**Background**

Contractors who renew sewers from the inside must first remove hard deposits, roots and old mortar, and must reopen house connections. They need a tethered pipe robot that does this with an ultra-high-pressure water jet while the operator stays in a van. Crews look after it in small workshops with hand tools and plain machine tools. About 40 robots a year are needed.

**Goals**

- Work in pipes of 200 to 600 mm bore.
- Use water at 2,500 bar.
- Treat the wall all round the pipe, and bring the nozzle within 50 mm of the crown in a 600 mm pipe.
- Carry other tools of up to 5 kg at the same place.
- Drive at 15 m/min or more, and stand still against the push of the jets.
- Show the operator the work and the pipe behind the robot.

**Constraints**

- The van's jetting pump delivers up to 30 l/min. Its hose ends in an M14 × 1.5 nut.
- The van supplies 110 V DC through the tether, and the robot may draw 500 W. Compressed air is available.
- The robot works in sewage and grit, sometimes under water, and is sealed to IP68.
- A robot that has lost its power is winched out backwards by its tether, with up to 4 kN.
- It weighs no more than 80 kg.
- It hangs level from one lifting point that takes 1,400 N. Nothing of the lifting gear may stay on the robot in the pipe.
- A crew can take out the drives and the electronics without special tools.

# The design

## What the jets do to a robot in a pipe

1. **Jet load.** Two 0.7 mm sapphire inserts pass about 23 l/min, within the pump's 30. At 2,500 bar the water leaves at 707 m/s, so it pushes back with 0.383 kg/s × 707 m/s = 271 N. This load sizes the drive, the arm and the weight.

2. **A heavy steel hull.** At 68 kg the wheels need a friction of 270 / 667 = 0.40 to stand still. A 40 kg robot would need 0.69, which is doubtful on a wet pipe. So the hull is 304 stainless steel, 140 mm in diameter. Carbide grit is brazed to the wheels.

3. **All four wheels drive.** The centre of mass lies 97 mm behind the front axle, on a wheelbase of 368 mm. The rear wheels alone would carry 26 %, or 176 N, which is less than the jets' push.

## Grip and drive inside an 84 mm bay

4. **One travel motor.** A motor for each side would allow steering, but two 52 mm gearheads need 104 mm and the bay is 84 mm wide. One 200 W motor with a 15 Nm gearhead drives the rear axles through a 2:1 bevel pair. That gives 27 Nm after losses. The jets ask for 270 N × 0.05 m = 13.5 Nm. The motor has no brake, so after a power cut or a tripped travel drive the jets would push the robot back. The robot is therefore to come with a dump valve for the jetting pump, which isn't in the model yet. It opens by a spring, and is held shut only while that drive reports to the van that it holds the wheels.

5. **Chains to the front.** The arm's roll shaft passes between the front wheels, so no through axle fits there. An 05B chain runs on each side. The worst pull, with all 40 Nm of peak torque at one front wheel, is 40 / 0.0205 = 1.95 kN. Acetal shoes on jack screws take up wear.

## Reaching the crown, yet lying flat

6. **Roll, lift and tool swivel.** In a 600 mm pipe the crown stands 523 mm above the hull's axis. An arm of 270 mm between pivots carries the lance. At 50° of lift and −5° of swivel the nozzle face stands 270 sin 50° + 76 sin 45° + 14 cos 45° + 262 sin 61° = 500 mm up, 23 mm short of the crown.

7. **Roll.** An 80 W motor with a brake and a 45 Nm gearhead turns a hollow shaft through 12 and 38 teeth. The axis is rated at 100 Nm. Arm and tool weigh about 9 kg, with their centre within 0.4 m, so they ask for 36 Nm at most.

8. **Hydraulic lift.** Laid across the pivot, an electric unit like the roll drive takes 170 mm, and there are 84 mm between the arm's cheeks. Two cylinders of 25 mm bore fit beside each other. At 80 bar each pushes with 3.9 kN on a lever of 28 mm with the arm level and 17 mm with it upright: 218 and 136 Nm. The jets take 270 N × 0.059 m = 16 Nm and the weight 36 Nm. Rolled over, the cylinders pull with 3.3 kN each, which still gives 114 Nm upright.

9. **Tool swivel.** A third cylinder of the same bore gives at least 3.9 kN × 30 mm = 117 Nm pushing and 99 Nm pulling. A 5 kg tool 0.34 m out needs 17 Nm. The jets' line passes 7.5 mm from this pivot, so they add only 2 Nm. A collar on the rod meets the cylinder's gland and ends the upward swivel at −5°. At 15°, aimed steeply up, the jets would tip the robot with 270 N × 0.27 m = 73 Nm against about 71 Nm of weight. In water even 5° would be too much: the jets would tip with 270 N × 0.216 m = 58 Nm, while the hull's 8 litres or so float with 80 N × 0.19 m = 15 Nm, which leaves 56 Nm of weight. At −5° they tip with 270 N × 0.16 m = 43 Nm, and a tilt sensor also dumps the water. A snag's 490 N across the nozzle pull the rod with 490 N × 0.339 m / 30 mm = 5.5 kN. With the cylinder's own push, 9.4 kN press the collar on the gland, which is 49 MPa. A rod eye that works loose would free the tool from the collar, so a bar across the cheeks, 0.2 mm further on, stops the tip block itself. Push and snag together, 117 + 166 = 283 Nm, would press on it with 283 Nm / 0.04 m = 7.1 kN, which is 88 MPa in its four M6 screws. Collar and bar stay on for other tools, which swivel from −15° to −5° too.

10. **An arm snagged from above or below folds.** Relief valves open at 95 bar, which is up to 490 N across the nozzle, depending on the pose. The lance's M14 thread then sees up to 470 MPa. The lance is 420 steel tempered to 30 HRC, which yields at about 750 MPa and bends before it cracks. Nothing gives way to a snag from the side: there the lance yields at 490 × 750 / 470 = 780 N of the winch's 4 kN, so the tool needs a release.

11. **Camera.** It tilts through 200° between two aluminium guards, which also tie the cheeks. Its drive gives 0.3 Nm. The 0.3 kg camera needs under 0.07 Nm, even with its centre 22 mm off the axis. A slip clutch spares the gears in a knock. A second camera looks back.

## Water at 2,500 bar on a spinning head

12. **Cone joints.** From the lance to the head, the screwed water joints seal on 60° metal cones, and weep holes vent the threads in the nozzle. Shaft, coupling and head are hardened 420 steel.

13. **Spin.** The jets slant by 10° at 9 mm radius: 270 N × sin 10° × 9 mm = 0.42 Nm. Magnets turning in a copper sleeve hold the speed near 1,100 rpm, an estimate still to be tested. Water pushes the 5 mm stem with 250 N/mm² × 19.6 mm² = 4.9 kN, so an angular-contact bearing takes the thrust. A 7201 B in plain steel lasts (7.6 / (0.57 × 4.9))³ = 20 million turns, or 300 h; the stainless one's maker must state its life.

## Sewage outside, oil and current inside

14. **Sealing.** The lid closes on a cord seal with 28 M5 screws. Axles and roll shaft have two lip seals back to back, and the van's air keeps the hull at 0.3 bar.

15. **Lines.** Oil crosses the roll joint in a four-way union and current in a slip ring, both bought. The jet hose runs outside, so the controller limits roll to 200° each way while it is fitted.

16. **Supply.** A converter makes 24 V. At the motors' shaft power, pump, travel, roll with its brake, and controller draw 4.2 + 8.3 + 3.6 + 1.1 = 17.2 A, or 413 W. Tether, motors, valves, power pack, hose swivel, camera module and rear camera are bought.

## Making 40 a year

No piece repays a mould or die at this number, so stock is cut to shape.

- Hull and nose: turned, then milled from 304. The lid is milled. The bay is 83 mm deep with 12 mm corners, so a long 20 mm cutter can finish it.
- Axles and roll shaft: turned from 420, hardened and ground at the bearings and seals.
- Roll gear and pinion: hobbed from 16MnCr5 and case-hardened.
- Bulkheads: milled and bored from C45, on dowels.
- Cheeks, guards and stop bar: milled from 6061. The tool bracket is 7075.
- Chain guards, bail straps and rails: laser-cut sheet and plate.

## Putting it together and getting back in

1. Build the axle units, travel drive and roll drive on the bench.
2. Lower the travel drive, the sleeve with the bevel wheel, the sprockets and the endless chains into the hull. Push the axle units in from the sides.
3. Add the roll drive, then push the roll unit in from the front.
4. Add valves, electronics on their rails, and the power pack. Fit the tail's sockets and close the lid.
5. Bolt on the neck. Hang the cylinders, cheeks, tip block and camera, and screw on the stop bar.
6. Fit lance, nozzle, wheels, bail and tether.

With the lid off, pump and tank lift out after two screws, two hoses and a plug, and the rails lift out with their boards.

## Check against the brief

- **200 to 600 mm pipes: missed at the small end.** The wheels themselves fit: they measure 2 × √(95² + 26.5²) = 197 mm from corner to corner at the hub's face, and 198 mm over the grit. With a cap over the screws and the rim further out they would measure 213 mm and need a 215 mm bore, so the screws are sunk in the wheel and its face slants in from the rim to the hub. With the arm level the camera guards reach 84 mm from the hull's axis, which lies 16 mm above the wheels' middle: together 100 mm, the pipe's whole radius. Whether the head can roll there with the arm lowered and the 12 mm jet hose beside it is still to be checked. The model doesn't have that hose run yet: its hose arches over the guards. If the head can't roll, camera and guards must be made lower.
- **2,500 bar:** to be tested. The spinning shaft's thin stem sees 250 × 7.69 / 4.56 = 421 MPa, and the crossing drillings in the head may see more, which must be worked out for fatigue first.
- **All round the wall:** met by 400° of roll where the head can turn; at 200 mm that is open, as above.
- **50 mm from the crown:** met, 23 mm.
- **5 kg tool:** met. With the arm it asks for 36 + 5 × 9.81 × 0.61 = 66 Nm, against 100 on the roll and 114 on the lift, and the swivel has 99 for its 17.
- **15 m/min:** met at 600 mm, 57 rpm × 0.314 m = 18 m/min. At 200 mm the wheels run on their shoulders: 57 rpm × 0.269 m = 15.3 m/min, which the motor must confirm under load.
- **Standing against the jets:** met in torque; grip is to be tested, also under water, where it takes 270 / (667 − 80) = 0.46.
- **View:** met by two cameras, one picture at a time.
- **Hose and pump flow:** met, M14 × 1.5 and 23 l/min.
- **110 V and 500 W:** 110 V met, 500 W not shown. To the 413 W and the converter's loss of about 30 W come the motors' own losses and peaks, which must be added up and capped in the drives.
- **IP68:** to be tested.
- **4 kN tether pull:** to be tested, once the tool has its release for a snag from the side. The plug's cord grip is rated for it.
- **80 kg:** met, 68 kg.
- **Lifting:** met. 1,400 N bend the 16 mm bail bar to 109 MPa, and 304 yields at about 205. The shackle hangs within about 2 mm of the estimated centre of mass, and the bail unhooks.
- **Service with hand tools:** met, but the drives come out only after the arm and the roll unit, and the travel drive after the rear axles too.
- **40 a year:** not shown; stock and plain machining suit it, but the hours must be added up.

A weak spot that is still open:

- The tool bracket has the least margin: a snag in the worst pose may bend it slightly, so its 7 mm plate must be thicker, also at the lower screws.

design.py (build123d, millimetres) builds the pieces and their assembly, and ends with product, the parts list, where each made piece names the folder of its shop programs. Its other words: bodies: what moves as one, the first standing still; joins: how the copies of a body hold; joints: a tree, each at 0 in the pose drawn; loops: pins that close a linkage; couples: gears, screws, belts and cables; rolls: how it runs on the floor; cables: drawn only; order: each copy with the way it comes from, and how far; show: about six seconds of the product at work; along: threaded on before the wire is fixed; yearly: how many are made in a year; spec: the ratings, loads, sizes and flows of such a product; drives: what moves each axis; tools: tool points with their payload; tolerances: datums, sizes and fits that matter, by piece. Part 1 of 5:

FILE: design.py
"""Tethered sewer cutter robot for pipes of 200 to 600 mm, fitted with an ultra-high-pressure jet lance."""

import functools
import math

from build123d import *

# The wheels measure 198 from corner to corner, for a bore of 200.

# ---------------------------------------------------------------- pose and ranges, degrees
ROLL, LIFT, SWIVEL, HOSE_ANGLE, SPIN, BAIL_LEAN = -11, 1.5, -9, -23, -50, -12.5
LIFT_RANGE, SWIVEL_RANGE, CAMERA_RANGE, BAIL_RANGE = (-20, 90), (-15, -5), (-100, 100), (-12.8, -6)

# ---------------------------------------------------------------- fits and screws
# Screws are set with thread locker, and threads that pass into a dry or an oil room with thread sealant.
SLIP, PRESS, SHRINK, EDGE = 0.05, 0.03, 0.08, 0.5
SEAT_FIT = 0.02  # N7 seats of the bearings' outer rings
DOWEL_POSITION = 0.015  # ISO 1101 zone of the holes for a pair of round dowels
DIAMOND_FIT, DIAMOND_PLAY, DIAMOND_LAND, DIAMOND_WAIST = 0.02, 0.03, 1.5, 4.5  # a diamond pin's p6 shank, and its head's play, lands and width across the relief
PITCH = {2: 0.4, 2.5: 0.45, 3: 0.5, 4: 0.7, 5: 0.8, 6: 1, 8: 1.25}
TAP_DRILL = {2: 1.6, 2.5: 2.05, 3: 2.5, 4: 3.3, 5: 4.2, 6: 5, 8: 6.8}
CLEARANCE = {2.5: 2.9, 3: 3.4, 4: 4.5, 5: 5.5, 6: 6.6, 8: 9}
COUNTERBORE = {2.5: 5, 4: 8, 5: 9.5, 6: 11, 8: 14}
HEAD_D = {2: 3.8, 2.5: 4.5, 3: 5.5, 4: 7, 5: 8.5, 6: 10, 8: 13}  # ISO 4762
KEY_AF = {2: 1.5, 2.5: 2, 3: 2.5, 4: 3, 5: 4, 6: 5, 8: 6}
SUNK_HEAD = 2.24  # ISO 10642, times the thread
DOG_D = {5: 3.5, 6: 4}  # ISO 4028
CORD, GROOVE_W, GROOVE_DEPTH = 2, 2.7, 1.6  # ISO 3601 O-ring and its radial groove
SEAT_CONE, DRILL_POINT, NOSE_OVER, SEAT_OVER = 60, 118, 1, 3  # metal cone seals of the jet water: a nose's tip and a seat's mouth are so much wider than the bore

# ---------------------------------------------------------------- hull; x from the lift pivot, z from the centre line
AXIS_Z, HULL_R, SEAM_Z = 66, 70, 37
BELLY_Z = -60
NOSE_X, NOSE_R, HULL_X, CONE_X = 34, 58, 54, 62
TAIL_START, TAIL_X, TAIL_R = 592, 622, 62
BAY_X, BAY_W, BAY_FLOOR, BAY_R = (102, 588), 84, -46, 12
STEP_X, STEP_W, STEP_Z = 546, 66, -12  # behind the rear axle the bay is narrow and shallow, and the converter lies on the solid tail
SEAL_OFFSET, SEAL_W, SEAL_DEPTH = 3.5, 3, 1.5
LID_ROOMS = ((BAY_X[0], 492, BAY_W, 50), (196, 582, 48, 61.5), (226, 482, 26, 65))  # from, to, width, ceiling
LID_ROW_X, LID_PITCH, LID_ROW_Y, LID_COUNT, LID_SEAT, LID_CROWN_SEAT = 69.5, 48.7, 51.5, 11, 40.5, 56
PRY_X, PRY_Y, PRY_W, PRY_H = 94, 56, 5, 3  # notches to lever the lid off
SERVICE_X, SERVICE_D, SERVICE_FLOOR, SERVICE_PITCH, SERVICE_SEAT = 137, 58, 60, 32, 67
SERVICE_HOLE = 28
SPIGOT_D, SPIGOT_BORE_X, NOSE_SCREW_R, NOSE_SEAT, NOSE_RING_X = 64, 110, 51, 40, 62
SOCKET_Z, REAR_CAMERA_Z, PORT_Y, PORT_Z = 8, -38, 38, -30
AIR_BORE, AIR_TURN = 7, 5  # the air stem leans outward, so the tether cone unscrews past it
AIR_THREAD, FILL_THREAD, CHECK_THREAD, CHECK_DEPTH = 16, 12, 8, (21, 30, 32)  # the check valve's two ends and its tap, deep in the air port
EARTH_AT, EARTH_LUG_T, EARTH_WASHER_T = (520, -14, BAY_FLOOR), 0.8, 0.5

# ---------------------------------------------------------------- wheels; sizes along an axle count from the middle plane
CHAIN_PITCH, ROLLER_D, PLATE_H, SPROCKET_TEETH, CHAIN_SPAN, CHAIN_SLACK = 8, 5, 7, 16, 46, 0.5  # ISO 606 05B
CHAIN_PIN = (2.31, 8.6)  # ISO 606 05B, over the rivets
FRONT_X, AXLE_Z = 143, -16
REAR_X = FRONT_X + CHAIN_SPAN * CHAIN_PITCH - CHAIN_SLACK / 2
WHEEL_D, WHEEL_FLAT, WHEEL_IN, TREAD_Y, WHEEL_OUT, GRIT = 100, 60, 61, 76.5, 95, 1.5
HOUSING_RIM, WHEEL_SCREW_R, FRONT_PHASE, REAR_PHASE = 72, 20, 64, 40
WHEEL_STEP, WHEEL_HUB = 70, (54, 53)  # the wheel's room narrows behind the housing's screws; its width over the axle's flange, and that of the hub's outer face
HOUSING_D, HOUSING_IN, HOUSING_FLANGE, HOUSING_OUT, HOUSING_RING_Y, HOUSING_SCREWS = 44, 43, 65, 82, 50, (31, 54)
HOUSING_LEAD = 2.3  # the O-ring's 30 degree lead-in; where the hull falls away under the bore, half of it is left
AXLE_BEARING, AXLE_BEARING_Y, AXLE_SEAL_Y, LIP_W, HUB_Y = (20, 32, 7), (44, 60), (71, 76.5), 5, (83, 89)  # 6804
AXLE_SHOULDER, AXLE_LAND, AXLE_LAND_Y = 22, 25, 70.5  # DIN 3760: a ramp from the bearing's shoulder opens the seals' lips
STUB_D, SPROCKET_Y, SPROCKET_END, SPROCKET_SET_Y, CHAIN_Y, TOOTH_W = 15, 30, 40, 32.2, 37, 2.8  # the roll gear passes between the front hubs
FRONT_STUB_Y, FRONT_KEY, REAR_KEY, BEVEL_KEY, STUB_KEYWAY = 28.8, (29.5, 39.5), (7, 39), (12, 28), 9.8
SPROCKET_R = CHAIN_PITCH / 2 / math.sin(math.pi / SPROCKET_TEETH)
BEVEL_MODULE, BEVEL_TEETH, BEVEL_FACE, SLEEVE_D, BEVEL_SEAT_Y = 1.5, (18, 36), 9, 25, 11.5
SLEEVE_OD, SLEEVE_ENDS, SHIM_T, SPRING_GAP = 32, (0.8 - SPROCKET_Y, SPROCKET_Y - 0.3), 1, 3  # a spring washer holds sleeve and bevel wheel against a shim, which sets the mesh
# A shoe on a jack screw lifts each chain's lower run. Its 26 of travel take up 8 of chain, 0.9 %
SHOE_X, SHOE_L, SHOE_ROUND, SHOE_Y, SHOE_T, SHOE_BOSS, CHAIN_LIFT = 273, 36, 6, (20, 31, 41.5), 10, 18, 9
SHOE_LEAD = (6, 2)  # the boss stands 1.7 off the chain's pins, and its ends slant away from them
JACK_Y, JACK_L, SHOE_PIN, SHOE_PIN_PITCH = 25.5, 40, (5, 50, 9), 24  # a pin's diameter, length and depth in the floor
SHOE_TOP = AXLE_Z - SPROCKET_R - PLATE_H / 2 + CHAIN_LIFT
# A bent guard roofs each chain from end to end, and lies on a ledge in each corner of the bay
SHIELD_T, SHIELD_Y, SHIELD_FLANGE, SHIELD_TAB, LEDGE_Z, LEDGE_X, LEDGE_GAP = 1, (30.5, 41.7), 8, 3.5, 9.5, 111, 64
SHIELD_X, SHIELD_PITCH = (LEDGE_X + STEP_X) / 2, STEP_X - LEDGE_X + 3

ROLL_MODULE, ROLL_TEETH, ROLL_SHIFT, BACKLASH = 1.5, (12, 38), 0.4, 0.12
GEAR_KEYWAY, PINION_KEYWAY, PILOT, MOTOR_SHAFT_D, MOTOR_SCREW_R = 18.3, 7.8, (32, 3), 12, 20  # both gearheads are of 52 mm
NEEDLE_BEARING = (20, 26, 10)  # HK2010, round the hub of the bevel pinion
PINION_BEARING, PINION_BUSH, PINION_KEY, PINION_END = (15, 21, 12), (10, 12), (253, 278), 280  # HK1512 behind the roll pinion's teeth, and a bush ahead of them
NEEDLE_SEAT, THRUST_D = (NEEDLE_BEARING[1] - PRESS, NEEDLE_BEARING[2] + EDGE), 24
MOTOR_Z = ROLL_MODULE * sum(ROLL_TEETH) / 2
ROLL_BEARING, ROLL_BEARING_X, ROLL_SEAL_X = (35, 55, 10), (50, 92), (35, 40.5)  # 71907
ROLL_SHOULDER, ROLL_LAND, ROLL_LAND_X = 41, 45, 46  # DIN 3760: a ramp from the bearing's shoulder opens the seals' lips
FLANGE_X, FLANGE_D, SHAFT_BORE, SHAFT_D, JOURNAL_D, SHAFT_END = 24, 76, 18, 30, 25, 248.5
FEED_THREAD, FEED_ROOM, FEED_HOSES = 25, (10, 32), (8, 9)  # M25 x 1.5 cable gland
DRIVE_PIN, DRIVE_PIN_X, DRIVE_SLOT, DRIVE_MOUTH = 3, 244, (3.2, 5), (8, 3)  # the slip ring's pin; its slot's width and depth, and the width and length of the flare that finds it
HOSE_SLOT, UNION_X, UNION_TOP, GEAR_X, PINION_X = (112, 134, 9), (144, 211), 27.5, (211, 233), (210, 234)
ROLL_WALL, TRAVEL_WALL, WALL_HALF, WALL_FOOT_Y, WALL_SIDE = (237, 252), (455, 470), 26.5, 20, 8
WALL_DOWEL, WALL_DOWEL_Y, TRAVEL_BOSS, THRUST_X, THRUST_T = (6, 16), 10, (481, 12), 462, 1.5  # the boss's end and top
BEARER_X, BEARER_Z, BEARER_GAP, BEARER_SCREW, BEARER_SEAT, BEARER_DOWEL = (199.5, 209.5), (27.5, 48), 30, (20.5, 34.5), 206, (21, 44)
PUMP_HALF, PUMP_TOP, PUMP_SCREW_Y, TANK_NECK = 21, 52, 15, 16  # the pump's head stands on the boss, and the tank's neck lies in a fork of the bulkhead
RAIL_X, RAIL_Z, RAIL_T, RAIL_SCREW_Z = (242, 473), (10, 49), 3, 42  # the screws stand above the seam, so a rail lifts out with its boards
CONTROLLER_NOTCHES, DRIVE_NOTCHES = ((257, 12, 24),), ((322, 18, 27), (390, 16, 31))  # cable ways: place, width and top
HOSE_Y, HOSE_Z, VALVE_X, VALVE_HALF, VALVE_TOP, VALVE_Y, VALVE_Z = 23.5, 20.5, (149, 199), BAY_W / 2 - 0.2, 49.5, 11, 38.5
CAVITY, CAVITY_PORTS, CAVITY_THREAD, CAVITY_MOUTH = ((12.5, 15), (11, 23.5), (9, 32), (7, 41)), (12, 21.5, 30, 38.7), (14, 8.5), (18, 1.15)  # steps as (diameter, depth); the depths of A, B, T and P
CAVITY_LEAD, LAND_AT, LAND_L = 0.8, 2.8, 3.2  # each step has a lead-in, and behind it a land with an O-ring
WAY_D, WAY_RING, GALLERY_D, FEED_Y, RELIEF_SEAT, VALVE_SCREW_Z = 2.5, (5, 0.75), 3.3, 31, 14, 43.5
*WAY_X, RETURN_X, PRESSURE_X = (VALVE_X[0] + depth for depth in CAVITY_PORTS)
MODULE_Z, CONVERTER_X, DRIVE_X, CONVERTER_HOLES, DRIVE_HOLES = 30.5, 566, (285, 355, 425), (48, 26), (36, 24)
BOARD_T, CONTROLLER_X, CONTROLLER_SIZE, CONTROLLER_HOLES, SPACER = 1.6, 360, (190, 36), (80, 28), 3
CONTROLLER_PLUGS = {"power": -10.5, "tether": 2, "rear camera": 11.5, "slip ring": -9, "lift valve": 3, "swivel valve": 12}  # above the board's middle

# ---------------------------------------------------------------- neck and arm; x from the lift pivot
NECK_R, NECK_FRONT, NECK_REAR, COLLAR_X, NECK_HALF = 57, -22, 33.5, 30.5, 40.9
LEVER, LEVER_HALF, LEVER_FRONT, MOUTH = (-20, -25), 26.5, -31, (22, -12, 47, 12)
NECK_SEAT, NECK_SCREW_R = 13, 29.7
ARM_L, CHEEK_R, CHEEK_IN, CHEEK_OUT, COVER_T = 270, 30, 42, 62, 4  # 300 from the lift pivot to the tip
COVER_PITCH, COVER_ROW, COVER_END, COVER_FIELD = 56, 22, 24, (170, 30, 0.4)
POCKET_Y, POCKET_R, RECESS_Y, COVER_CORD, COVER_GROOVE = 54, 16, 50, 1.5, (18, 2, 1.15)
ARM_SOCKET_X, ARM_SOCKET_Z, ARM_SOCKET_DEPTH = {"camera": -68, "slip ring": -86}, 14, 10.5  # M8 sockets, beyond the sweep of neck and barrel
WIRE_WAY, WIRE_WAY_Z, WIRE_WAY_W, WIRE_WAY_DEPTH = (-91, -48), 12, 6.5, 3  # from the sockets, under the arm board
PIVOT_D, PIVOT_Y, BUSH_L, SENSOR_PITCH, MAGNET = 16, (13.5, 52), 10, 25, (10, 4)
PIN_D, CLIP_GROOVE = 12, (1.15, 9)  # DIN 6799
LEVER_PIN_Y, LEVER_CLIP_Y, LEVER_GROOVE = (7.5, 41.6), 39.1, (1.1, 11.5)  # DIN 471
CROSSBAR, CROSSBAR_END, BOSS_D, BOSS_Y, BOSS_SCREW_R = (-222, 6), 50, 40, (39.5, 44.5), 14.5
ARM_BOARD_X, ARM_BOARD_SIZE, ARM_BOARD_HOLES = -130, (130, 28), 100
ARM_PLUGS = {"slip ring": 8.9, "camera": -1, "sensor": -9.9}

# ---------------------------------------------------------------- cylinders; sizes count from the barrel's base
CYLINDER_Y, BORE_D, BARREL_D, ROD_D, EYE_R, EYE_W, EYE_L, EYE_FILLET = 33, 25, 32, 10, 10, 12, 18, 3.5
BASE_T, PISTON_T, GLAND_IN, GLAND_OUT, GLAND_RINGS, STUD_L, PORT_GAP = 7, 12, 13, 3, (1.5, 5.5), 10.5, 1.6
GLAND_LEAD = (7.5, 6.5)  # from the barrel's mouth: the lead-in for the gland's O-ring, which ends short of its groove
PORT_FLAT, PORT_FLAT_L, WIPER = 15.6, 8, (16, 3, 4.5)  # the wiper's seat, and its height over the lip
LIFT_BASE, LIFT_STROKE, LIFT_ROD = 80, 52.5, 90.9  # the ends of the strokes are the stops
SWIVEL_STOP, STOP_D = 9.8, 20  # a collar on the swivel's rod ends its stroke at -5 degrees, before the jets can tip the robot; oil passes round it
SWIVEL_BASE, SWIVEL_STROKE, SWIVEL_ROD, YOKE, YOKE_HALF, YOKE_T, YOKE_BELLY = 8, 15.3, 46.3, (-193, -23), 41.5, 12, (12, 14)
SLACK_BOW = (-58, 24, -13, 7)  # where the oil hoses bow out in the bay
SWIVEL_STUD, YOKE_HOLE, YOKE_DOWEL, YOKE_DOWEL_Y = 25, 8.2, (3, 8, 3), 9.5  # the dowel's diameter, length and depth in the barrel

# ---------------------------------------------------------------- camera
CAMERA_AT, CAMERA_HALF, CAMERA_R, CAMERA_FRONT, BEZEL_T, CAMERA_CORNER = (-128, 53), 25, 22, -33, 6, 6
LAMP_D, LAMP_X, LAMP_PITCH, LENS_D, WINDOW_D, WINDOW_T, BEZEL_SCREWS = 33, -28.8, 29, 14, 40, 2, (41, 34)
SIDE_LIGHT_X, SIDE_LIGHT, BEZEL_OPENING, BEZEL_EDGE = -21, (34, 11, 1.5), 36, 1.2
WINDOW_GROOVE, CUSHION_T, WINDOW_SEAT = (35, 2, 1.15), 0.5, WINDOW_T + 0.4  # the O-ring lies against the groove's inner wall
CAMERA_SHAFT, CAMERA_FLAT, CLUTCH_D = (3, 24), (0.5, 8), 12  # the gearmotor's shaft, and the depth and length of the flat that drives the slip clutch
GUARD_X, GUARD_IN, GUARD_TOP, GUARD_SCREW_X, GUARD_SCREW_Y, GUARD_SEAT = (-142, -56), 26, 76, (-119, -77), 51, 47
GUARD_SWEEP = HULL_R + 3.5  # the guard's back is hollowed to roll past the hull and the lid screws' heads at full lift
GUARD_ROUND, BRIDGE_X, BRIDGE_STEP = 40, -98, 70
GUARD_CABLE_Y, TRUNNION_SEAT, GUARD_DOWELS = 39, 8.5, ((-77, 41), (-91, 60))
# The lead leaves by an elbow that stands still in a slot of the far guard, while the trunnion turns on its two O-rings
KNEE_D, KNEE_Y, KNEE_W, KNEE_FOOT, KNEE_BORE, KNEE_PLAY = 13, (21, 34.2, 44), 10, 8, 6, 0.2
KNEE_RINGS, KNEE_GROOVE, KNEE_LEAD = (23.5, 28), (2, 10.4), 1
# Two ties clamp guards and bridge into one block, which is dowelled to both cheeks: the arm's second cross member
GUARD_TIES, TIE_SEAT, TIE_TAP, FOOT_DOWEL_X, FOOT_DOWEL_Y = ((-90, 39), (-79, 61)), 40.5, 15.5, (-136, -64), 48

# ---------------------------------------------------------------- tip block and jet tool; x from the tool pivot
TIP_X, TIP_Z, TIP_HALF, TIP_WEB, TIP_SLOT, TIP_HOLES = (-39, 11), (22, 42), 30, 24, (-11, 40, 13, 14), (-9, 24, 25)
TIP_HUB, TIP_FORK, TIP_LEVER = 14, -17, (-10, -30)
# A bar across the cheeks stops the tip block if the swivel's rod eye works loose; x from the lift pivot
STOP_BAR_X, STOP_BAR_T, STOP_SEAT, STOP_GAP, STOP_SCREW_X, STOP_SCREW_Y = (-264, -228), 13, 7, 0.2, (-253, -237), 50
BRACKET_T, BRACKET_HALF, BRACKET_Z, BRACKET_NOSE, BRACKET_SCREWS = 7, 25, (-28, 38), (-108, 12), (17.5, (6, 29))
JET_AT, WEDGE, JET_FLAT, JET_HALF, JET_R = (-76, 14), 16, 25, 19, 28
INLET_Y, INLET_Z, SWIVEL_HOLES = 44, 18.5, (9, 13, 3)  # three holes each side of the swivel's top: pitch, offset and size
JET_SEAT, JET_TAP, JET_DOWEL = 8, 11, (6, 12, 5)  # the same pattern underneath takes four screws and two dowels: diameter, length and depth in the swivel
# along the lance, from the hose swivel's axis
LANCE_D, LANCE_S, GLAND_HEX, HEX_AF, SLEEVE_S = 14, (13, 90), (35, 47), 24, 69
GLAND_S, GLAND_THREAD, GLAND_TAP, LANCE_BORE, ROTOR_BORE, FEED_D = 17, 20, 42, 4, 5, 2.5
NOZZLE_D, NOZZLE_S, NOZZLE_FLATS, COUPLING_S, JET_HEAD_D, JET_SEAM, JET_FACE = 48, (118, 178), 45, (193, 208), 44, 247, 262
NOZZLE_FLATS_S, NOZZLE_FLATS_TURN, FLUTE, FLUTE_TURN = 152, -15, (3, 0.6, 147), 10  # a flute's width, depth and end
COUPLING_D, COUPLING_AF, GLAND_COLLAR = 26, 22, (22, 32)
JET_HEAD_S = COUPLING_S[1] + 0.5  # the cone seats, and the shoulder stays free
NOZZLE_SEAL_S, SEAL_HEX_S, STEM_D, STEM_S, SPIGOT_TIP = (94, 114), 110, 5, 106, 226
THRUST_BEARING = (12, 32, 10)  # 7201 B: 2500 bar on the stem push with 4.9 kN
INSERT_FACE, INSERT_SEAT, PLUG_SEAT = 17.7, 10, 8
NOZZLE_BEARING, NOZZLE_BEARING_S, JET_SPIGOT, JET_FEED, JET_RADIUS, JET_SLANT = (12, 28, 8), (120, 164), (30, 258), 240, 9, 10  # 6001

# ---------------------------------------------------------------- bail and tether
BAIL_AT, BAIL_FLAT, BAIL_RECESS, PEG_D, STRAP_Y, STRAP_T, BAIL_L, BAR_D, BAR_END_D = (248, 4), 62, (225, 297), 14, 62.5, 8, 108, 16, 12
HOOK_R, HOOK_PLAY, TOE_TOP, TOE_ROUND, HOOK_MOUTH = 18, 0.2, 6, 6, (20.5, 35)
LUG_T, LUG_EYE, SHACKLE_ANGLE = 15, (6, 16), -20
ELBOW_D, ELBOW_WALL, ELBOW_START, ELBOW_LEGS, ELBOW_BEND, ELBOW_R, ELBOW_TURN = 25, 2, 74, (78, 28), 85, 60, 12
CONE_Z, CONE_D = (40, 82, 111), 64
GUARD_SLEEVE_D, GRIT_PLAY, GUARD_SLEEVE_SEAT, DOG_GROOVE = 30, 0.5, 12, (5, 4.4, 26)  # the groove's place, width and diameter


# ================================================================ places
def facing(origin, way, x_dir=None):
    """A place whose z points along way."""
    return Plane(origin, x_dir or ((1, 0, 0) if abs(way[2]) > 0.9 else (0, 0, 1)), way).location


def polar(r, angle):
    return r * math.cos(math.radians(angle)), r * math.sin(math.radians(angle))


def cone_l(small, large, angle=SEAT_CONE):
    return (large - small) / 2 / math.tan(math.radians(angle / 2))


def corners(a, b):
    return [(i * a / 2, j * b / 2) for i in (-1, 1) for j in (-1, 1)]


def cylinder_frame(frame, anchor, eye, y):
    """From a cylinder's anchor toward its rod eye, with x upward; and the length between the two."""
    dx, dz = eye[0] - anchor[0], eye[1] - anchor[1]
    return frame * facing((anchor[0], y, anchor[1]), tuple(Vector(dx, 0, dz).normalized()), (dz, 0, -dx)), math.hypot(dx, dz)


def swung(point, angle):
    """An (x, z) point turned about y."""
    a = math.radians(angle)
    return point[0] * math.cos(a) + point[1] * math.sin(a), point[1] * math.cos(a) - point[0] * math.sin(a)


SIDES, UP, DOWN, AFT, FORE = (-1, 1), (0, 0, 1), (0, 0, -1), (1, 0, 0), (-1, 0, 0)
SEAT_IN = cone_l(NOSE_OVER, SEAT_OVER)  # how far a nose enters its seat
ALONG = facing((0, 0, 0), AFT)
HULL = Pos(0, 0, AXIS_Z)
HEAD = HULL * Rot(ROLL, 0, 0)
ARM = HEAD * Rot(0, LIFT, 0)
TIP = ARM * Pos(-ARM_L, 0, 0) * Rot(0, SWIVEL, 0)
CAMERA = ARM * Pos(CAMERA_AT[0], 0, CAMERA_AT[1])
ON_WEDGE = Pos(JET_AT[0], 0, JET_AT[1]) * Rot(0, WEDGE, 0)
JET = TIP * ON_WEDGE
INLET = TIP * Pos(JET_AT[0], 0, JET_AT[1]) * Rot(0, HOSE_ANGLE, 0)
LANCE = JET * facing((0, 0, 0), FORE)
ROTOR = LANCE * Rot(0, 0, SPIN)
BAIL = HULL * Pos(BAIL_AT[0], 0, BAIL_AT[1]) * Rot(0, BAIL_LEAN, 0)
SOCKET = facing((TAIL_X, 0, SOCKET_Z), AFT)
ELBOW = HULL * SOCKET * Pos(0, 0, ELBOW_START) * Rot(0, 0, -ELBOW_TURN)
ELBOW_END = Pos(ELBOW_R, 0, ELBOW_LEGS[0]) * Rot(0, ELBOW_BEND, 0) * Pos(-ELBOW_R, 0, ELBOW_LEGS[1])
AXLES = [facing((x, 0, AXLE_Z), (0, side, 0)) for x in (FRONT_X, REAR_X) for side in SIDES]
WHEELS = [HULL * axle * Rot(0, 0, phase) for axle, phase in zip(AXLES, (FRONT_PHASE, FRONT_PHASE, REAR_PHASE, REAR_PHASE))]
ROLL_SHAFT = HEAD * ALONG
ROLL_MOTOR = HULL * Pos(0, 0, MOTOR_Z) * ALONG
ROLL_PINION = ROLL_MOTOR * Rot(0, 0, (180 - ROLL * ROLL_TEETH[1]) / ROLL_TEETH[0])
TRAVEL_MOTOR = HULL * Pos(0, 0, AXLE_Z) * ALONG
CHEEKS = [facing((0, 0, 0), (0, side, 0)) for side in SIDES]
PIVOTS = [frame * cheek for frame in (HEAD, TIP) for cheek in CHEEKS]
LEVER_PINS = [HEAD * facing((LEVER[0], 0, LEVER[1]), (0, side, 0), AFT) for side in SIDES]
LIFT_CYLINDERS = [cylinder_frame(HEAD, LEVER, swung(CROSSBAR, LIFT), side * CYLINDER_Y) for side in SIDES]
SWIVEL_CYLINDER = cylinder_frame(ARM, YOKE, (swung(TIP_LEVER, SWIVEL)[0] - ARM_L, swung(TIP_LEVER, SWIVEL)[1]), 0)
CYLINDERS = [(*c, LIFT_BASE, LIFT_STROKE, LIFT_ROD) for c in LIFT_CYLINDERS] + [(*SWIVEL_CYLINDER, SWIVEL_BASE, SWIVEL_STROKE, SWIVEL_ROD)]
BARRELS = [frame * Pos(0, 0, base) * Rot(0, 0, turn) for (frame, _, base, _, _), turn in zip(CYLINDERS, (90, -90, 0))]  # the lift's ports face inward, under the camera's sweep
RODS = [frame * Pos(0, 0, length - EYE_L - rod) for frame, length, _, _, rod in CYLINDERS]
GLANDS = [frame * Pos(0, 0, base + BASE_T + PISTON_T + stroke) for frame, _, base, stroke, _ in CYLINDERS]
EYES = [frame * Pos(0, 0, length) * Rot(0, 180, 0) for frame, length, *_ in CYLINDERS]


def oil_ports(stroke):
    return [facing((PORT_FLAT, 0, z), AFT) for z in (BASE_T + PORT_GAP, BASE_T + PISTON_T + stroke - PORT_GAP)]


# screws: the middle of the face that each head bears on, in the frame of the piece that it holds
LID_ROW = [(LID_ROW_X + k * LID_PITCH, side * LID_ROW_Y) for side in SIDES for k in range(LID_COUNT)] + [(604, side * 45) for side in SIDES]
LID_CROWN = [(x, side * y) for x, y in ((63, 25), (605, 15)) for side in SIDES]
SERVICE_SCREWS = [Pos(x, y, SERVICE_SEAT) for x, y in corners(SERVICE_PITCH, SERVICE_PITCH)]
NOSE_SCREWS = [facing((NOSE_SEAT, *polar(NOSE_SCREW_R, a)), FORE) for a in (15, -15, -60, -120, 165, 195)]
WHEEL_SCREWS = [Pos(*polar(WHEEL_SCREW_R, a), WHEEL_OUT) for a in (0, 120, 240)]
HOUSING_PLACES = [Pos(x, y, HOUSING_FLANGE) for x, y in corners(*HOUSING_SCREWS)]
WALL_FEET = sum(ROLL_WALL) / 2, (TRAVEL_WALL[0] + TRAVEL_BOSS[0]) / 2
WALL_SCREWS = [facing((x, side * WALL_FOOT_Y, BELLY_Z + 7.5), DOWN) for x in WALL_FEET for side in SIDES]
WALL_DOWELS = [Pos(x, side * WALL_DOWEL_Y, BAY_FLOOR) for x in WALL_FEET for side in SIDES]
SHOES = [Pos(SHOE_X, 0, SHOE_TOP) * Rot(0, 0, turn) for turn in (180, 0)]
SHOE_PIN_POINTS = [(side * SHOE_PIN_PITCH / 2, JACK_Y) for side in SIDES]
SHOE_PINS = [shoe * Pos(x, y, BAY_FLOOR - SHOE_TOP) for shoe in SHOES for x, y in SHOE_PIN_POINTS]
SHIELDS = [Pos(SHIELD_X, 0, LEDGE_Z) * Rot(0, 0, turn) for turn in (180, 0)]
SHIELD_POINTS = [(side * SHIELD_PITCH / 2, CHAIN_Y) for side in SIDES]
SHIELD_TAPS = [shield * Pos(point) for shield in SHIELDS for point in SHIELD_POINTS]
CONVERTER = Pos(CONVERTER_X, 0, STEP_Z) * Rot(0, 0, 90)
CONVERTER_TAPS = [CONVERTER * Pos(point) for point in corners(*CONVERTER_HOLES)[::3]]
RAIL_HOLES = [(rear - 4.5, RAIL_SCREW_Z) for _, rear in (ROLL_WALL, TRAVEL_WALL)]
MODULE_HOLES = [(x + u, MODULE_Z - v) for x in DRIVE_X for u, v in corners(*DRIVE_HOLES)[::3]]
CONTROLLER_POINTS = [(k * CONTROLLER_HOLES[0], side * CONTROLLER_HOLES[1] / 2) for k in (-1, 0, 1) for side in SIDES]
ROLL_MOTOR_POINTS, TRAVEL_MOTOR_POINTS = ([polar(MOTOR_SCREW_R, start + 90 * k) for k in range(4)] for start in (45, 0))
PUMP_X = (TRAVEL_WALL[1] + TRAVEL_BOSS[0]) / 2
PUMP_TAPS = [facing((TRAVEL_BOSS[1], side * PUMP_SCREW_Y, PUMP_X), AFT) for side in SIDES]
BEARER_SCREWS, BEARER_DOWELS = ([(z, side * y) for side in SIDES] for y, z in (BEARER_SCREW, BEARER_DOWEL))
SLIP_RING_POINTS = [(-18, side * 9) for side in SIDES]
VALVE_SCREW_POINTS = [(x, 0) for x in (156, 194)]
NECK_SCREWS = [facing((NECK_SEAT, *polar(NECK_SCREW_R, a)), FORE) for a in (45, 135, -90)]
COVER_POINTS = [((k - 2.5) * COVER_PITCH, side * COVER_ROW) for k in range(6) for side in SIDES] + [(side * (ARM_L / 2 + COVER_END), 0) for side in SIDES]
COVERS = [facing((-ARM_L / 2, side * CHEEK_OUT, 0), (0, side, 0), (-side, 0, 0)) for side in SIDES]
BOSS_SCREWS = [facing((*polar(BOSS_SCREW_R, a), BOSS_Y[0]), DOWN) for a in (60, 180, 300)]
BOSSES = [Pos(CROSSBAR[0], 0, CROSSBAR[1]) * cheek for cheek in CHEEKS]
SENSORS = [facing((x, POCKET_Y, 0), (0, 1, 0)) for x in (0, -ARM_L)]
ARM_BOARD = facing((ARM_BOARD_X, POCKET_Y + 1, 0), (0, 1, 0), FORE)
CONTROLLER = facing((CONTROLLER_X, -WALL_HALF - RAIL_T - SPACER, MODULE_Z), (0, -1, 0), AFT)
LAMP_BOARD = facing((LAMP_X, 0, 0), FORE, (0, -1, 0))
BEZEL_PLACES = [facing((CAMERA_FRONT - BEZEL_T + 2.7, y, z), FORE) for y, z in corners(*BEZEL_SCREWS)]
BRACKET_PLACES = [facing((TIP_X[0] - BRACKET_T, side * BRACKET_SCREWS[0], z), FORE) for z in BRACKET_SCREWS[1] for side in SIDES]
JET_SCREWS = [facing((x, y, -JET_FLAT - JET_SEAT), DOWN) for x, y in corners(2 * SWIVEL_HOLES[0], 2 * SWIVEL_HOLES[1])]
JET_DOWELS = [Pos(0, side * SWIVEL_HOLES[1], -JET_FLAT) for side in SIDES]
STOP_SCREWS = [Pos(x, side * STOP_SCREW_Y, CHEEK_R + STOP_SEAT) for side in SIDES for x in STOP_SCREW_X]
JET_INSERTS = [Rot(0, 0, a) * Pos(JET_RADIUS, 0, JET_FEED) * Rot(JET_SLANT, 0, 0) * Pos(0, 0, INSERT_FACE) for a in (0, 180)]
JET_PLUG = facing((JET_HEAD_D / 2, 0, JET_FEED), AFT)
JET_CAP_SCREW = Rot(0, 0, 30) * facing((JET_HEAD_D / 2, 0, JET_SEAM + 6.5), AFT)
CONE_SCREW = facing((-CONE_D / 2, 0, ELBOW_START + DOG_GROOVE[0]), FORE)
TAIL_PORTS = [facing((TAIL_X, side * PORT_Y, PORT_Z), AFT) for side in SIDES]
REAR_CAMERA = facing((TAIL_X, 0, REAR_CAMERA_Z), AFT)
AIR_PORT = TAIL_PORTS[0] * Rot(0, 0, AIR_TURN)
ARM_SOCKETS = [facing((x, CHEEK_IN, ARM_SOCKET_Z), (0, -1, 0)) for x in ARM_SOCKET_X.values()]
TIE_SEATS = [facing((x, TIE_SEAT, z), (0, 1, 0)) for x, z in GUARD_TIES]


# ================================================================ sketches and features
def stations(start, *steps):
    """Points (radius, z) of a stepped outline: a step is (diameter, end), or (diameter, end diameter, end) for a cone."""
    points, z = [], start
    for *sizes, end in steps:
        points += [p for p in ((sizes[0] / 2, z), (sizes[-1] / 2, end)) if not points or p != points[-1]]
        z = end
    return points


def half_section(outside, inside=None, edge=EDGE):
    """The half section of a turned piece about z, its square outer corners chamfered."""
    ring = stations(*outside)
    ring += stations(*inside)[::-1] if inside else [(0, ring[-1][1]), (0, ring[0][1])]
    ring = [Vector(p) for k, p in enumerate(ring) if p != ring[k - 1]]
    points = []
    for before, here, after in zip(ring[-1:] + ring, ring, ring[1:] + ring[:1]):
        a, b = here - before, after - here
        size = min(edge, 0.3 * a.length, 0.3 * b.length)
        broken = a.normalized().cross(b.normalized()).Z > 0.99 and here.X > 0 and size >= 0.15
        points += [here - a.normalized() * size, here + b.normalized() * size] if broken else [here]
    return Plane.XZ * Face(Wire.make_polygon(points))


def hull_section(start):
    """Half of the hull's outline, from x = start to the tail."""
    with BuildSketch() as sketch:
        with BuildLine():
            Polyline((TAIL_X, TAIL_R), (TAIL_X, 0), (NOSE_X, 0), (NOSE_X, NOSE_R), (CONE_X, HULL_R), (TAIL_START, HULL_R))
            TangentArc((TAIL_START, HULL_R), (TAIL_X, TAIL_R), tangent=(1, 0))
        make_face()
        split(bisect_by=Plane.YZ.offset(start))
    return sketch.sketch


def room_outline(start, end, width, z, grow=0.0):
    with BuildSketch(Plane.XY.offset(z)) as sketch:
        with Locations(((start + end) / 2, 0)):
            RectangleRounded(end - start + 2 * grow, width + 2 * grow, BAY_R + grow)
    return sketch.sketch


def bay_outline(z, grow=0.0):
    return room_outline(*BAY_X, BAY_W, z, grow)


def belted(a, ra, b, rb):
    """Two circles and the web between their outer tangents."""
    heading = math.degrees(math.atan2(b[1] - a[1], b[0] - a[0]))
    spread = math.degrees(math.acos((ra - rb) / math.dist(a, b)))
    on = lambda centre, r, turn: Vector(centre) + Vector(polar(r, heading + turn))
    with BuildSketch() as sketch:
        with BuildLine():
            ThreePointArc(on(a, ra, spread), on(a, ra, 180), on(a, ra, -spread))
            Line(on(a, ra, -spread), on(b, rb, -spread))
            ThreePointArc(on(b, rb, -spread), on(b, rb, 0), on(b, rb, spread))
            Line(on(b, rb, spread), on(a, ra, spread))
        make_face()
    return sketch.sketch


def flank(module, teeth, shift, count=5):
    """(radius, half angle in degrees) up one flank of a 20 degree involute tooth."""
    involute, alpha, pitch = (lambda a: math.tan(a) - a), math.radians(20), module * teeth / 2
    base, root, tip = pitch * math.cos(alpha), pitch - (1.25 - shift) * module, pitch + (1 + shift) * module
    half = (module * (math.pi / 2 + 2 * shift * math.tan(alpha)) - BACKLASH) / (2 * pitch) + involute(alpha)
    low = max(base, root)
    radii = [root] * (root < base) + [low + (tip - low) * k / (count - 1) for k in range(count)]
    return [(r, math.degrees(half - involute(math.acos(min(base / r, 1))))) for r in radii]


def gear_outline(module, teeth, shift):
    """A spur gear, one tooth on +x."""
    side, step = flank(module, teeth, shift), 360 / teeth
    (root, at_root), (tip, at_tip) = side[0], side[-1]
    edges = []
    for a in (k * step for k in range(teeth)):
        edges += [Edge.make_spline([polar(r, a - h) for r, h in side]), Edge.make_three_point_arc(polar(tip, a - at_tip), polar(tip, a), polar(tip, a + at_tip)),
                  Edge.make_spline([polar(r, a + h) for r, h in side[::-1]]), Edge.make_three_point_arc(polar(root, a + at_root), polar(root, a + step / 2), polar(root, a + step - at_root))]
    return Face(Wire(edges))


class Turned(BasePartObject):
    """A stepped round body about z, see half_section."""

    def __init__(self, outside, inside=None, edge=EDGE, mode=Mode.ADD):
        super().__init__(Solid.revolve(half_section(outside, inside, edge), 360, Axis.Z), mode=mode)


class Groove(Turned):
    """A ring-shaped cut between two diameters."""

    def __init__(self, start, width, d, other):
        super().__init__((start, (max(d, other), start + width)), (start, (min(d, other), start + width)), 0, Mode.SUBTRACT)


class Bore(Turned):
    """A hole down from its place, in steps of (diameter, depth)."""

    def __init__(self, *steps):
        tops = [0] + [depth for _, depth in steps[:-1]]
        super().__init__((-steps[-1][1], *[(d, -top) for (d, _), top in zip(steps[::-1], tops[::-1])]), None, 0, Mode.SUBTRACT)


class ConeSeat(Turned):
    """The seat for a cone nose, sunk from its place round a bore."""

    def __init__(self, bore):
        super().__init__((-cone_l(0, SEAT_OVER), (bore, bore + SEAT_OVER, 0)), None, 0, Mode.SUBTRACT)


class SeatedPort(Turned):
    """A tapped hole whose drill point is a seat, and the feed that runs on from it."""

    def __init__(self, d, seat, feed):
        drill = TAP_DRILL[d]
        steps = (0, FEED_D, -feed), (FEED_D, -seat - cone_l(FEED_D, drill, DRILL_POINT)), (FEED_D, drill, -seat), (drill, 1.7 * PITCH[d] - seat), (d, 2)
        super().__init__((-feed - cone_l(0, FEED_D, DRILL_POINT), *steps), None, 0, Mode.SUBTRACT)


class TappedHole(Bore):
    """A coarse thread, with three pitches of tap drill beyond it."""

    def __init__(self, d, depth):
        super().__init__((d, depth), (TAP_DRILL[d], depth + 3 * PITCH[d]))


class ScrewHole(Turned):
    """Clearance under a screw's seat, and above it a counterbore; or the countersink of an ISO 10642 head."""

    def __init__(self, d, depth, above=0.0, sunk=False):
        head, hole = SUNK_HEAD * d, CLEARANCE[d]
        steps = [(hole, (hole - head) / 2), (hole, head + 2 * above, above)] if sunk else [(hole, 0)] + [(COUNTERBORE.get(d), above)] * (above > 0)
        super().__init__((-depth, *steps), None, 0, Mode.SUBTRACT)


class Block(BasePartObject):
    """A box between two values on each axis."""

    def __init__(self, x, y, z, mode=Mode.ADD):
        super().__init__(Solid.make_box(x[1] - x[0], y[1] - y[0], z[1] - z[0], Plane((x[0], y[0], z[0]))), mode=mode)


def keyseat(d, width, depth, start, end):
    """The floor of a DIN 6885 keyseat on the +x side of a shaft along z."""
    with BuildSketch(Plane((d / 2 - depth, 0, (start + end) / 2), UP, AFT)) as sketch:
        SlotOverall(end - start, width)
    return sketch.sketch


def round_hexagon(af, z):
    """What is cut from a round blank to leave a hexagon."""
    with BuildSketch(Plane.XY.offset(z)) as sketch:
        Circle(af)
        RegularPolygon(af / 2, 6, major_radius=False, mode=Mode.SUBTRACT)
    return sketch.sketch


def hexagon(af, z):
    with BuildSketch(Plane.XY.offset(z)) as sketch:
        RegularPolygon(af / 2, 6, major_radius=False)
    return sketch.sketch


def across(y):
    """A sketch plane at y whose own axes are x and z; it extrudes toward -y."""
    return Plane.XZ.offset(-y)


# ================================================================ carriage
def nose_seat():  # with a lead-in for the O-ring
    with BuildPart() as part:
        Turned((HULL_X, (SPIGOT_D + 2, SPIGOT_D, HULL_X + 2), (SPIGOT_D, SPIGOT_BORE_X)), edge=0)
    return part.part


BAY_ROOMS = ((BAY_X[0], 2 * SHIELD_X - BAY_X[0], BAY_W, LEDGE_Z), (LEDGE_X, STEP_X, BAY_W, BAY_FLOOR), (BAY_X[0], FRONT_X, LEDGE_GAP, BAY_FLOOR),
             (STEP_X - 2 * BAY_R, BAY_X[1], STEP_W, STEP_Z))  # from, to, width, floor
SOCKET_WALL, CAMERA_WALL, AIR_WALL = (TAIL_X - x for x in (BAY_X[1] - 2, STEP_X - 1, STEP_X - 9))


def bail_recess(side):
    """A flat across the hull's flank, which leaves the peg standing."""
    with BuildSketch(across(side * BAIL_FLAT)) as sketch:
        with Locations((sum(BAIL_RECESS) / 2, 0)):
            Rectangle(BAIL_RECESS[1] - BAIL_RECESS[0], HULL_R)
        with Locations(BAIL_AT):
            Circle(PEG_D / 2, mode=Mode.SUBTRACT)
    return sketch.sketch

def make_lower_body():
    with BuildPart() as part:
        revolve(hull_section(HULL_X), Axis.X)
        split(bisect_by=Plane.XY.offset(SEAM_Z), keep=Keep.BOTTOM)
        split(bisect_by=Plane.XY.offset(BELLY_Z), keep=Keep.TOP)
        for *plan, floor in BAY_ROOMS:
            extrude(room_outline(*plan, floor), SEAM_Z - floor, mode=Mode.SUBTRACT)
        extrude(bay_outline(SEAM_Z, SEAL_OFFSET + SEAL_W / 2) - bay_outline(SEAM_Z, SEAL_OFFSET - SEAL_W / 2), -SEAL_DEPTH, mode=Mode.SUBTRACT)
        add(ALONG * nose_seat(), mode=Mode.SUBTRACT)
        with Locations(*AXLES):  # wheel recesses and seats of the axle housings
            mouth = HOUSING_D + 2 * HOUSING_LEAD
            Turned((BAY_W / 2 - 1, (HOUSING_D, WHEEL_FLAT - cone_l(HOUSING_D, mouth)), (HOUSING_D, mouth, WHEEL_FLAT), (WHEEL_D + 4, HULL_R + 1)), edge=0, mode=Mode.SUBTRACT)
            with Locations(*[(x, y, WHEEL_FLAT) for x, y in corners(*HOUSING_SCREWS)]):
                TappedHole(4, 8.5)
        for side in SIDES:
            extrude(bail_recess(side), HULL_R - BAIL_FLAT + 1, (0, side, 0), mode=Mode.SUBTRACT)
        with Locations(*[(x, y, SEAM_Z) for x, y in LID_ROW]):
            TappedHole(5, 10)
        with Locations(*[(x, y, SEAM_Z) for x, y in LID_CROWN]):
            TappedHole(5, 7.5)
        with Locations(*[screw * Pos(0, 0, NOSE_SEAT - HULL_X) for screw in NOSE_SCREWS]):
            TappedHole(5, 12.5)
        with Locations(*WALL_SCREWS):
            ScrewHole(6, 8, 8)
        with Locations(EARTH_AT):
            TappedHole(4, 8.4)
        with Locations(*WALL_DOWELS):
            Bore((WALL_DOWEL[0], WALL_DOWEL[1] / 2 + 1))
        with Locations(*SHOE_PINS):
            Bore((SHOE_PIN[0], SHOE_PIN[2] + EDGE))
        with Locations(*CONVERTER_TAPS, *SHIELD_TAPS):
            TappedHole(3, 6.5)
        with Locations(SOCKET):
            Bore((24, 16), (22.5, SOCKET_WALL))
        with Locations(REAR_CAMERA):
            Bore((16, 16), (14.5, CAMERA_WALL))
        with Locations(TAIL_PORTS[0]):
            Bore((AIR_THREAD, 13), (AIR_THREAD - 1.5, 18), (CHECK_THREAD, CHECK_DEPTH[2]), (AIR_BORE, AIR_WALL))
        with Locations(TAIL_PORTS[1]):
            Bore((FILL_THREAD, 13), (FILL_THREAD - 1.5, 18), (AIR_BORE, AIR_WALL))
    return part.part


def pry_notch(side):
    with BuildSketch(Plane.XY.offset(SEAM_Z)) as sketch:
        with Locations((PRY_X, side * HULL_R)):
            SlotOverall(2 * (HULL_R - PRY_Y), PRY_W, rotation=90)
    return sketch.sketch


def make_lid():
    with BuildPart() as part:
        revolve(hull_section(HULL_X), Axis.X)
        split(bisect_by=Plane.XY.offset(SEAM_Z), keep=Keep.TOP)
        for *plan, ceiling in LID_ROOMS:
            extrude(room_outline(*plan, SEAM_Z), ceiling - SEAM_Z, mode=Mode.SUBTRACT)
        for side in SIDES:
            extrude(pry_notch(side), PRY_H, mode=Mode.SUBTRACT)
        with Locations((SERVICE_X, 0, HULL_R + 1)):
            depth = HULL_R + 1 - SERVICE_FLOOR
            Bore((SERVICE_D, depth), (SERVICE_HOLE + 2 * GROOVE_W, depth + SEAL_DEPTH), (SERVICE_HOLE, depth + 12))
        with Locations(*[(SERVICE_X + x, y, SERVICE_FLOOR) for x, y in corners(SERVICE_PITCH, SERVICE_PITCH)]):
            TappedHole(4, 6.1)
        with Locations(*[(x, y, LID_SEAT) for x, y in LID_ROW], *[(x, y, LID_CROWN_SEAT) for x, y in LID_CROWN]):
            ScrewHole(5, 20, 20)
    return part.part


def make_service_cover():
    with BuildPart() as part:
        Turned((SERVICE_FLOOR - 4, (SERVICE_HOLE - 0.2, SERVICE_FLOOR), (SERVICE_D - 0.2, HULL_R + 1)))
        Cylinder(HULL_R, 2 * SERVICE_D, rotation=(0, 90, 0), mode=Mode.INTERSECT)
        with Locations(*SERVICE_SCREWS):
            ScrewHole(4, 8, 3, sunk=True)
    return part.part


def make_nose():
    seat, width = ROLL_BEARING[1] - SEAT_FIT, ROLL_BEARING[2]
    rim = NOSE_R + (HULL_R - NOSE_R) * (HULL_X - NOSE_X) / (CONE_X - NOSE_X)
    with BuildPart() as part:
        Turned((NOSE_X, (2 * NOSE_R, 2 * rim, HULL_X), (SPIGOT_D - SLIP, BAY_X[0])), (NOSE_X, (seat, ROLL_BEARING_X[0] + width), (49, ROLL_BEARING_X[1]), (seat, BAY_X[0])))
        Groove(NOSE_RING_X, GROOVE_W, SPIGOT_D - 2 * GROOVE_DEPTH, SPIGOT_D)
        split(bisect_by=Plane.YZ.offset(BELLY_Z), keep=Keep.TOP)
        with Locations(*[ALONG.inverse() * screw for screw in NOSE_SCREWS]):
            ScrewHole(5, HULL_X - NOSE_SEAT, NOSE_SEAT - NOSE_X)
    return part.part


def make_axle_housing():
    seat, width = AXLE_BEARING[1] - SEAT_FIT, AXLE_BEARING[2]
    with BuildPart() as part:
        Turned((HOUSING_IN, (HOUSING_D - SLIP, WHEEL_FLAT), (HOUSING_RIM, HOUSING_FLANGE), (HOUSING_D, HOUSING_OUT)),
               (HOUSING_IN, (seat, AXLE_BEARING_Y[0] + width), (28.5, AXLE_BEARING_Y[1]), (seat, HOUSING_OUT)))
        Groove(HOUSING_RING_Y, GROOVE_W, HOUSING_D - 2 * GROOVE_DEPTH, HOUSING_D)
        with Locations(*HOUSING_PLACES):
            ScrewHole(4, HOUSING_FLANGE - WHEEL_FLAT)
    return part.part


def axle(start, key, phase):
    bore, _, width = AXLE_BEARING
    with BuildPart() as part:
        Turned((start, (STUB_D - 0.02, SPROCKET_END), (bore, AXLE_BEARING_Y[1] + width), (AXLE_SHOULDER, AXLE_LAND, AXLE_LAND_Y), (AXLE_LAND, HUB_Y[0]), (52, HUB_Y[1]), (bore - SLIP, HUB_Y[1] + 4)))
        Groove(AXLE_BEARING_Y[0] - 1.3, 1.3, 19, bore)  # DIN 471
        extrude(keyseat(STUB_D, 5, 3, *key), 4, mode=Mode.SUBTRACT)
        with Locations(*[Rot(0, 0, phase) * screw * Pos(0, 0, HUB_Y[1] - WHEEL_OUT) for screw in WHEEL_SCREWS]):
            Bore((5, HUB_Y[1] - HUB_Y[0]))
    return part.part


def make_front_axle():
    return axle(FRONT_STUB_Y, FRONT_KEY, FRONT_PHASE)


def make_rear_axle():
    return axle(0.5, REAR_KEY, REAR_PHASE)


def make_axle_sleeve():  # couples the rear axles and carries the bevel wheel
    start, end = SLEEVE_ENDS
    with BuildPart() as part:
        Turned((start, (SLEEVE_D - 0.02, SPRING_GAP - SPROCKET_Y), (SLEEVE_OD, BEVEL_SEAT_Y), (SLEEVE_D - 0.02, end)), (start, (STUB_D, end)))
        Block((0, STUB_KEYWAY), (-2.5, 2.5), SLEEVE_ENDS, Mode.SUBTRACT)
        extrude(Rot(0, 0, 180) * keyseat(SLEEVE_D, 5, 3, *BEVEL_KEY), 4, mode=Mode.SUBTRACT)
    return part.part


def make_chain_shoe():  # the chain's plates slide on z = 0
    back, root, tip = SHOE_Y
    with BuildPart() as part:
        Block((-SHOE_L / 2, SHOE_L / 2), (root, tip), (-SHOE_T, 0))
        fillet(part.edges().filter_by(Axis.Y).group_by(Axis.Z)[-1], SHOE_ROUND)
        Block((-SHOE_L / 2, SHOE_L / 2), (back, root), (-SHOE_T, SHOE_BOSS - SHOE_T))
        with BuildSketch():
            Polygon((SHOE_L / 2 - SHOE_LEAD[0], root), (SHOE_L / 2, root - SHOE_LEAD[1]), (SHOE_L / 2, root), align=None)
            mirror(about=Plane.YZ)
        extrude(amount=SHOE_BOSS, dir=UP, mode=Mode.SUBTRACT)
        with Locations((0, 0, SHOE_BOSS - SHOE_T)):
            with Locations(*SHOE_PIN_POINTS):
                Bore((SHOE_PIN[0] + 0.1, SHOE_BOSS))
            with Locations((0, JACK_Y)):
                Bore((6, SHOE_BOSS))
    return part.part


def shield_tabs():
    with BuildSketch() as sketch:
        with Locations((0, CHAIN_Y)):
            SlotCenterToCenter(SHIELD_PITCH, 2 * SHIELD_TAB)
        with Locations(*SHIELD_POINTS):
            Circle(CLEARANCE[3] / 2, mode=Mode.SUBTRACT)
    return sketch.sketch


def make_chain_guard():  # its underside on z = 0, 1.5 above the chain
    inner, outer = SHIELD_Y
    with BuildPart() as part:
        with BuildSketch(Plane.YZ) as sketch:
            Polygon((outer, 0), (outer, SHIELD_T), (inner, SHIELD_T), (inner, SHIELD_T - SHIELD_FLANGE), (inner + SHIELD_T, SHIELD_T - SHIELD_FLANGE), (inner + SHIELD_T, 0), align=None)
            fillet(sketch.vertices().sort_by_distance((inner + SHIELD_T, 0, 0))[0], SHIELD_T)
            fillet(sketch.vertices().sort_by_distance((inner, SHIELD_T, 0))[0], 2 * SHIELD_T)
        extrude(amount=SHIELD_PITCH / 2 - SHIELD_TAB, both=True)
        extrude(shield_tabs(), SHIELD_T, UP)
    return part.part


def tread_arc(r):
    """The tread's rounded shoulder, where it bears on the pipe wall: start, middle and end as (radius, y)."""
    lift = r - (WHEEL_D / 2 - GRIT)
    return (r, TREAD_Y + 2), (r - 3.4, TREAD_Y + 9 + lift / 2), (HOUSING_RIM / 2 + 1 + lift, TREAD_Y + 12.5 + lift)


def wheel_blank():
    r = WHEEL_D / 2 - GRIT
    start, middle, end = tread_arc(r)
    with BuildPart() as part:
        with BuildSketch(Plane.XZ):
            with BuildLine():
                ThreePointArc(start, middle, end)
                Polyline(end, (WHEEL_HUB[1] / 2, WHEEL_OUT), (0, WHEEL_OUT), (0, WHEEL_IN), (r - 1, WHEEL_IN), (r, WHEEL_IN + 1), start)
            make_face()
        revolve(axis=Axis.Z)
    return part.part


def make_wheel():
    with BuildPart() as part:
        add(wheel_blank())
        Turned((WHEEL_IN, (HOUSING_RIM + 3, HOUSING_RIM + 2, WHEEL_IN + EDGE), (HOUSING_RIM + 2, WHEEL_STEP), (WHEEL_HUB[0], HUB_Y[1]),
                (AXLE_BEARING[0] + 1, AXLE_BEARING[0], HUB_Y[1] + EDGE), (AXLE_BEARING[0], WHEEL_OUT + 1)), edge=0, mode=Mode.SUBTRACT)
        with Locations(*WHEEL_SCREWS):
            ScrewHole(5, WHEEL_OUT - HUB_Y[1], sunk=True)
    return part.part


def bulkhead_outline(x):
    """A bulkhead seen along the hull, x upward, with a notch on each side for an oil hose."""
    with BuildSketch(Plane.XY.offset(x)) as sketch:
        y, z = polar(WALL_HALF, 2 * math.degrees(math.atan2(WALL_SIDE, WALL_HALF)))
        half = [(BAY_FLOOR, WALL_HALF), (MOTOR_Z + WALL_SIDE, WALL_HALF), (MOTOR_Z + z, y)]
        Polygon(*[(u, -v) for u, v in half], *half[::-1], align=None)
        with Locations((MOTOR_Z, 0)):
            Circle(WALL_HALF)
        with Locations(*[(HOSE_Z, side * (HOSE_Y + 5)) for side in SIDES]):
            SlotCenterToCenter(10, 7, rotation=90, mode=Mode.SUBTRACT)
    return sketch.sketch


def bulkhead_edges(k):
    """Places of the tapped holes and the dowels in the k-th bulkhead's foot, and of the tapped holes in its sides."""
    foot, dowels = ([facing((BAY_FLOOR, side * y, WALL_FEET[k]), FORE) for side in SIDES] for y in (WALL_FOOT_Y, WALL_DOWEL_Y))
    return foot, dowels, [facing((RAIL_SCREW_Z, side * WALL_HALF, RAIL_HOLES[k][0]), (0, side, 0)) for side in SIDES]


ROLL_MOTOR_SEAT = ROLL_WALL[1] - 6.5  # of the screws' heads
GEAR_WAY = ROLL_MODULE * (ROLL_TEETH[1] / 2 + 1 - ROLL_SHIFT) + 0.5  # the roll gear passes under the bearer on its way in


def make_roll_bulkhead():
    front, rear = ROLL_WALL
    foot, dowels, sides = bulkhead_edges(0)
    with BuildPart() as part:
        extrude(bulkhead_outline(front), rear - front)
        with Locations((0, 0, rear)):  # one bore for the shaft's bush and the slip ring's pilot
            Bore((JOURNAL_D + 3, rear - front))
        with Locations((MOTOR_Z, 0, rear)):
            Bore(PILOT, (PINION_BEARING[1] - PRESS, rear - front))
        with Locations(*[facing((MOTOR_Z + x, y, ROLL_MOTOR_SEAT), DOWN) for x, y in ROLL_MOTOR_POINTS]):
            ScrewHole(5, 7, ROLL_MOTOR_SEAT - front)
        with Locations(*[(x, y, rear) for x, y in BEARER_SCREWS]):
            Bore((5, rear - front))
        with Locations(*[facing((x, y, front), DOWN) for x, y in BEARER_DOWELS]):
            Bore((4, 4.5))
        with Locations(*[(x, y, rear) for x, y in SLIP_RING_POINTS]):
            TappedHole(3, 7)
        with Locations(*foot):
            TappedHole(6, 14)
        with Locations(*dowels):
            Bore((WALL_DOWEL[0], WALL_DOWEL[1] / 2 + EDGE))
        with Locations(*sides):
            TappedHole(4, 8.2)
    return part.part


def make_pinion_bearer():  # bridges the roll pinion and bears the end of its shaft: 2.7 kN at peak torque
    (front, inner), rear = BEARER_X, ROLL_WALL[0]
    with BuildPart() as part:
        Block(BEARER_Z, (-WALL_HALF, WALL_HALF), (front, rear))
        Block(BEARER_Z, (-BEARER_GAP / 2, BEARER_GAP / 2), (inner, rear), Mode.SUBTRACT)
        with Locations((0, 0, inner)):
            Bore((2 * GEAR_WAY, inner - front))
        with Locations((MOTOR_Z, 0, inner)):
            Bore((PINION_BUSH[1], inner - front))
        with Locations(*[facing((x, y, BEARER_SEAT), DOWN) for x, y in BEARER_SCREWS]):
            ScrewHole(5, rear - BEARER_SEAT, BEARER_SEAT - front)
        with Locations(*[(x, y, rear) for x, y in BEARER_DOWELS]):
            Bore((4, 4 + EDGE))
    return part.part
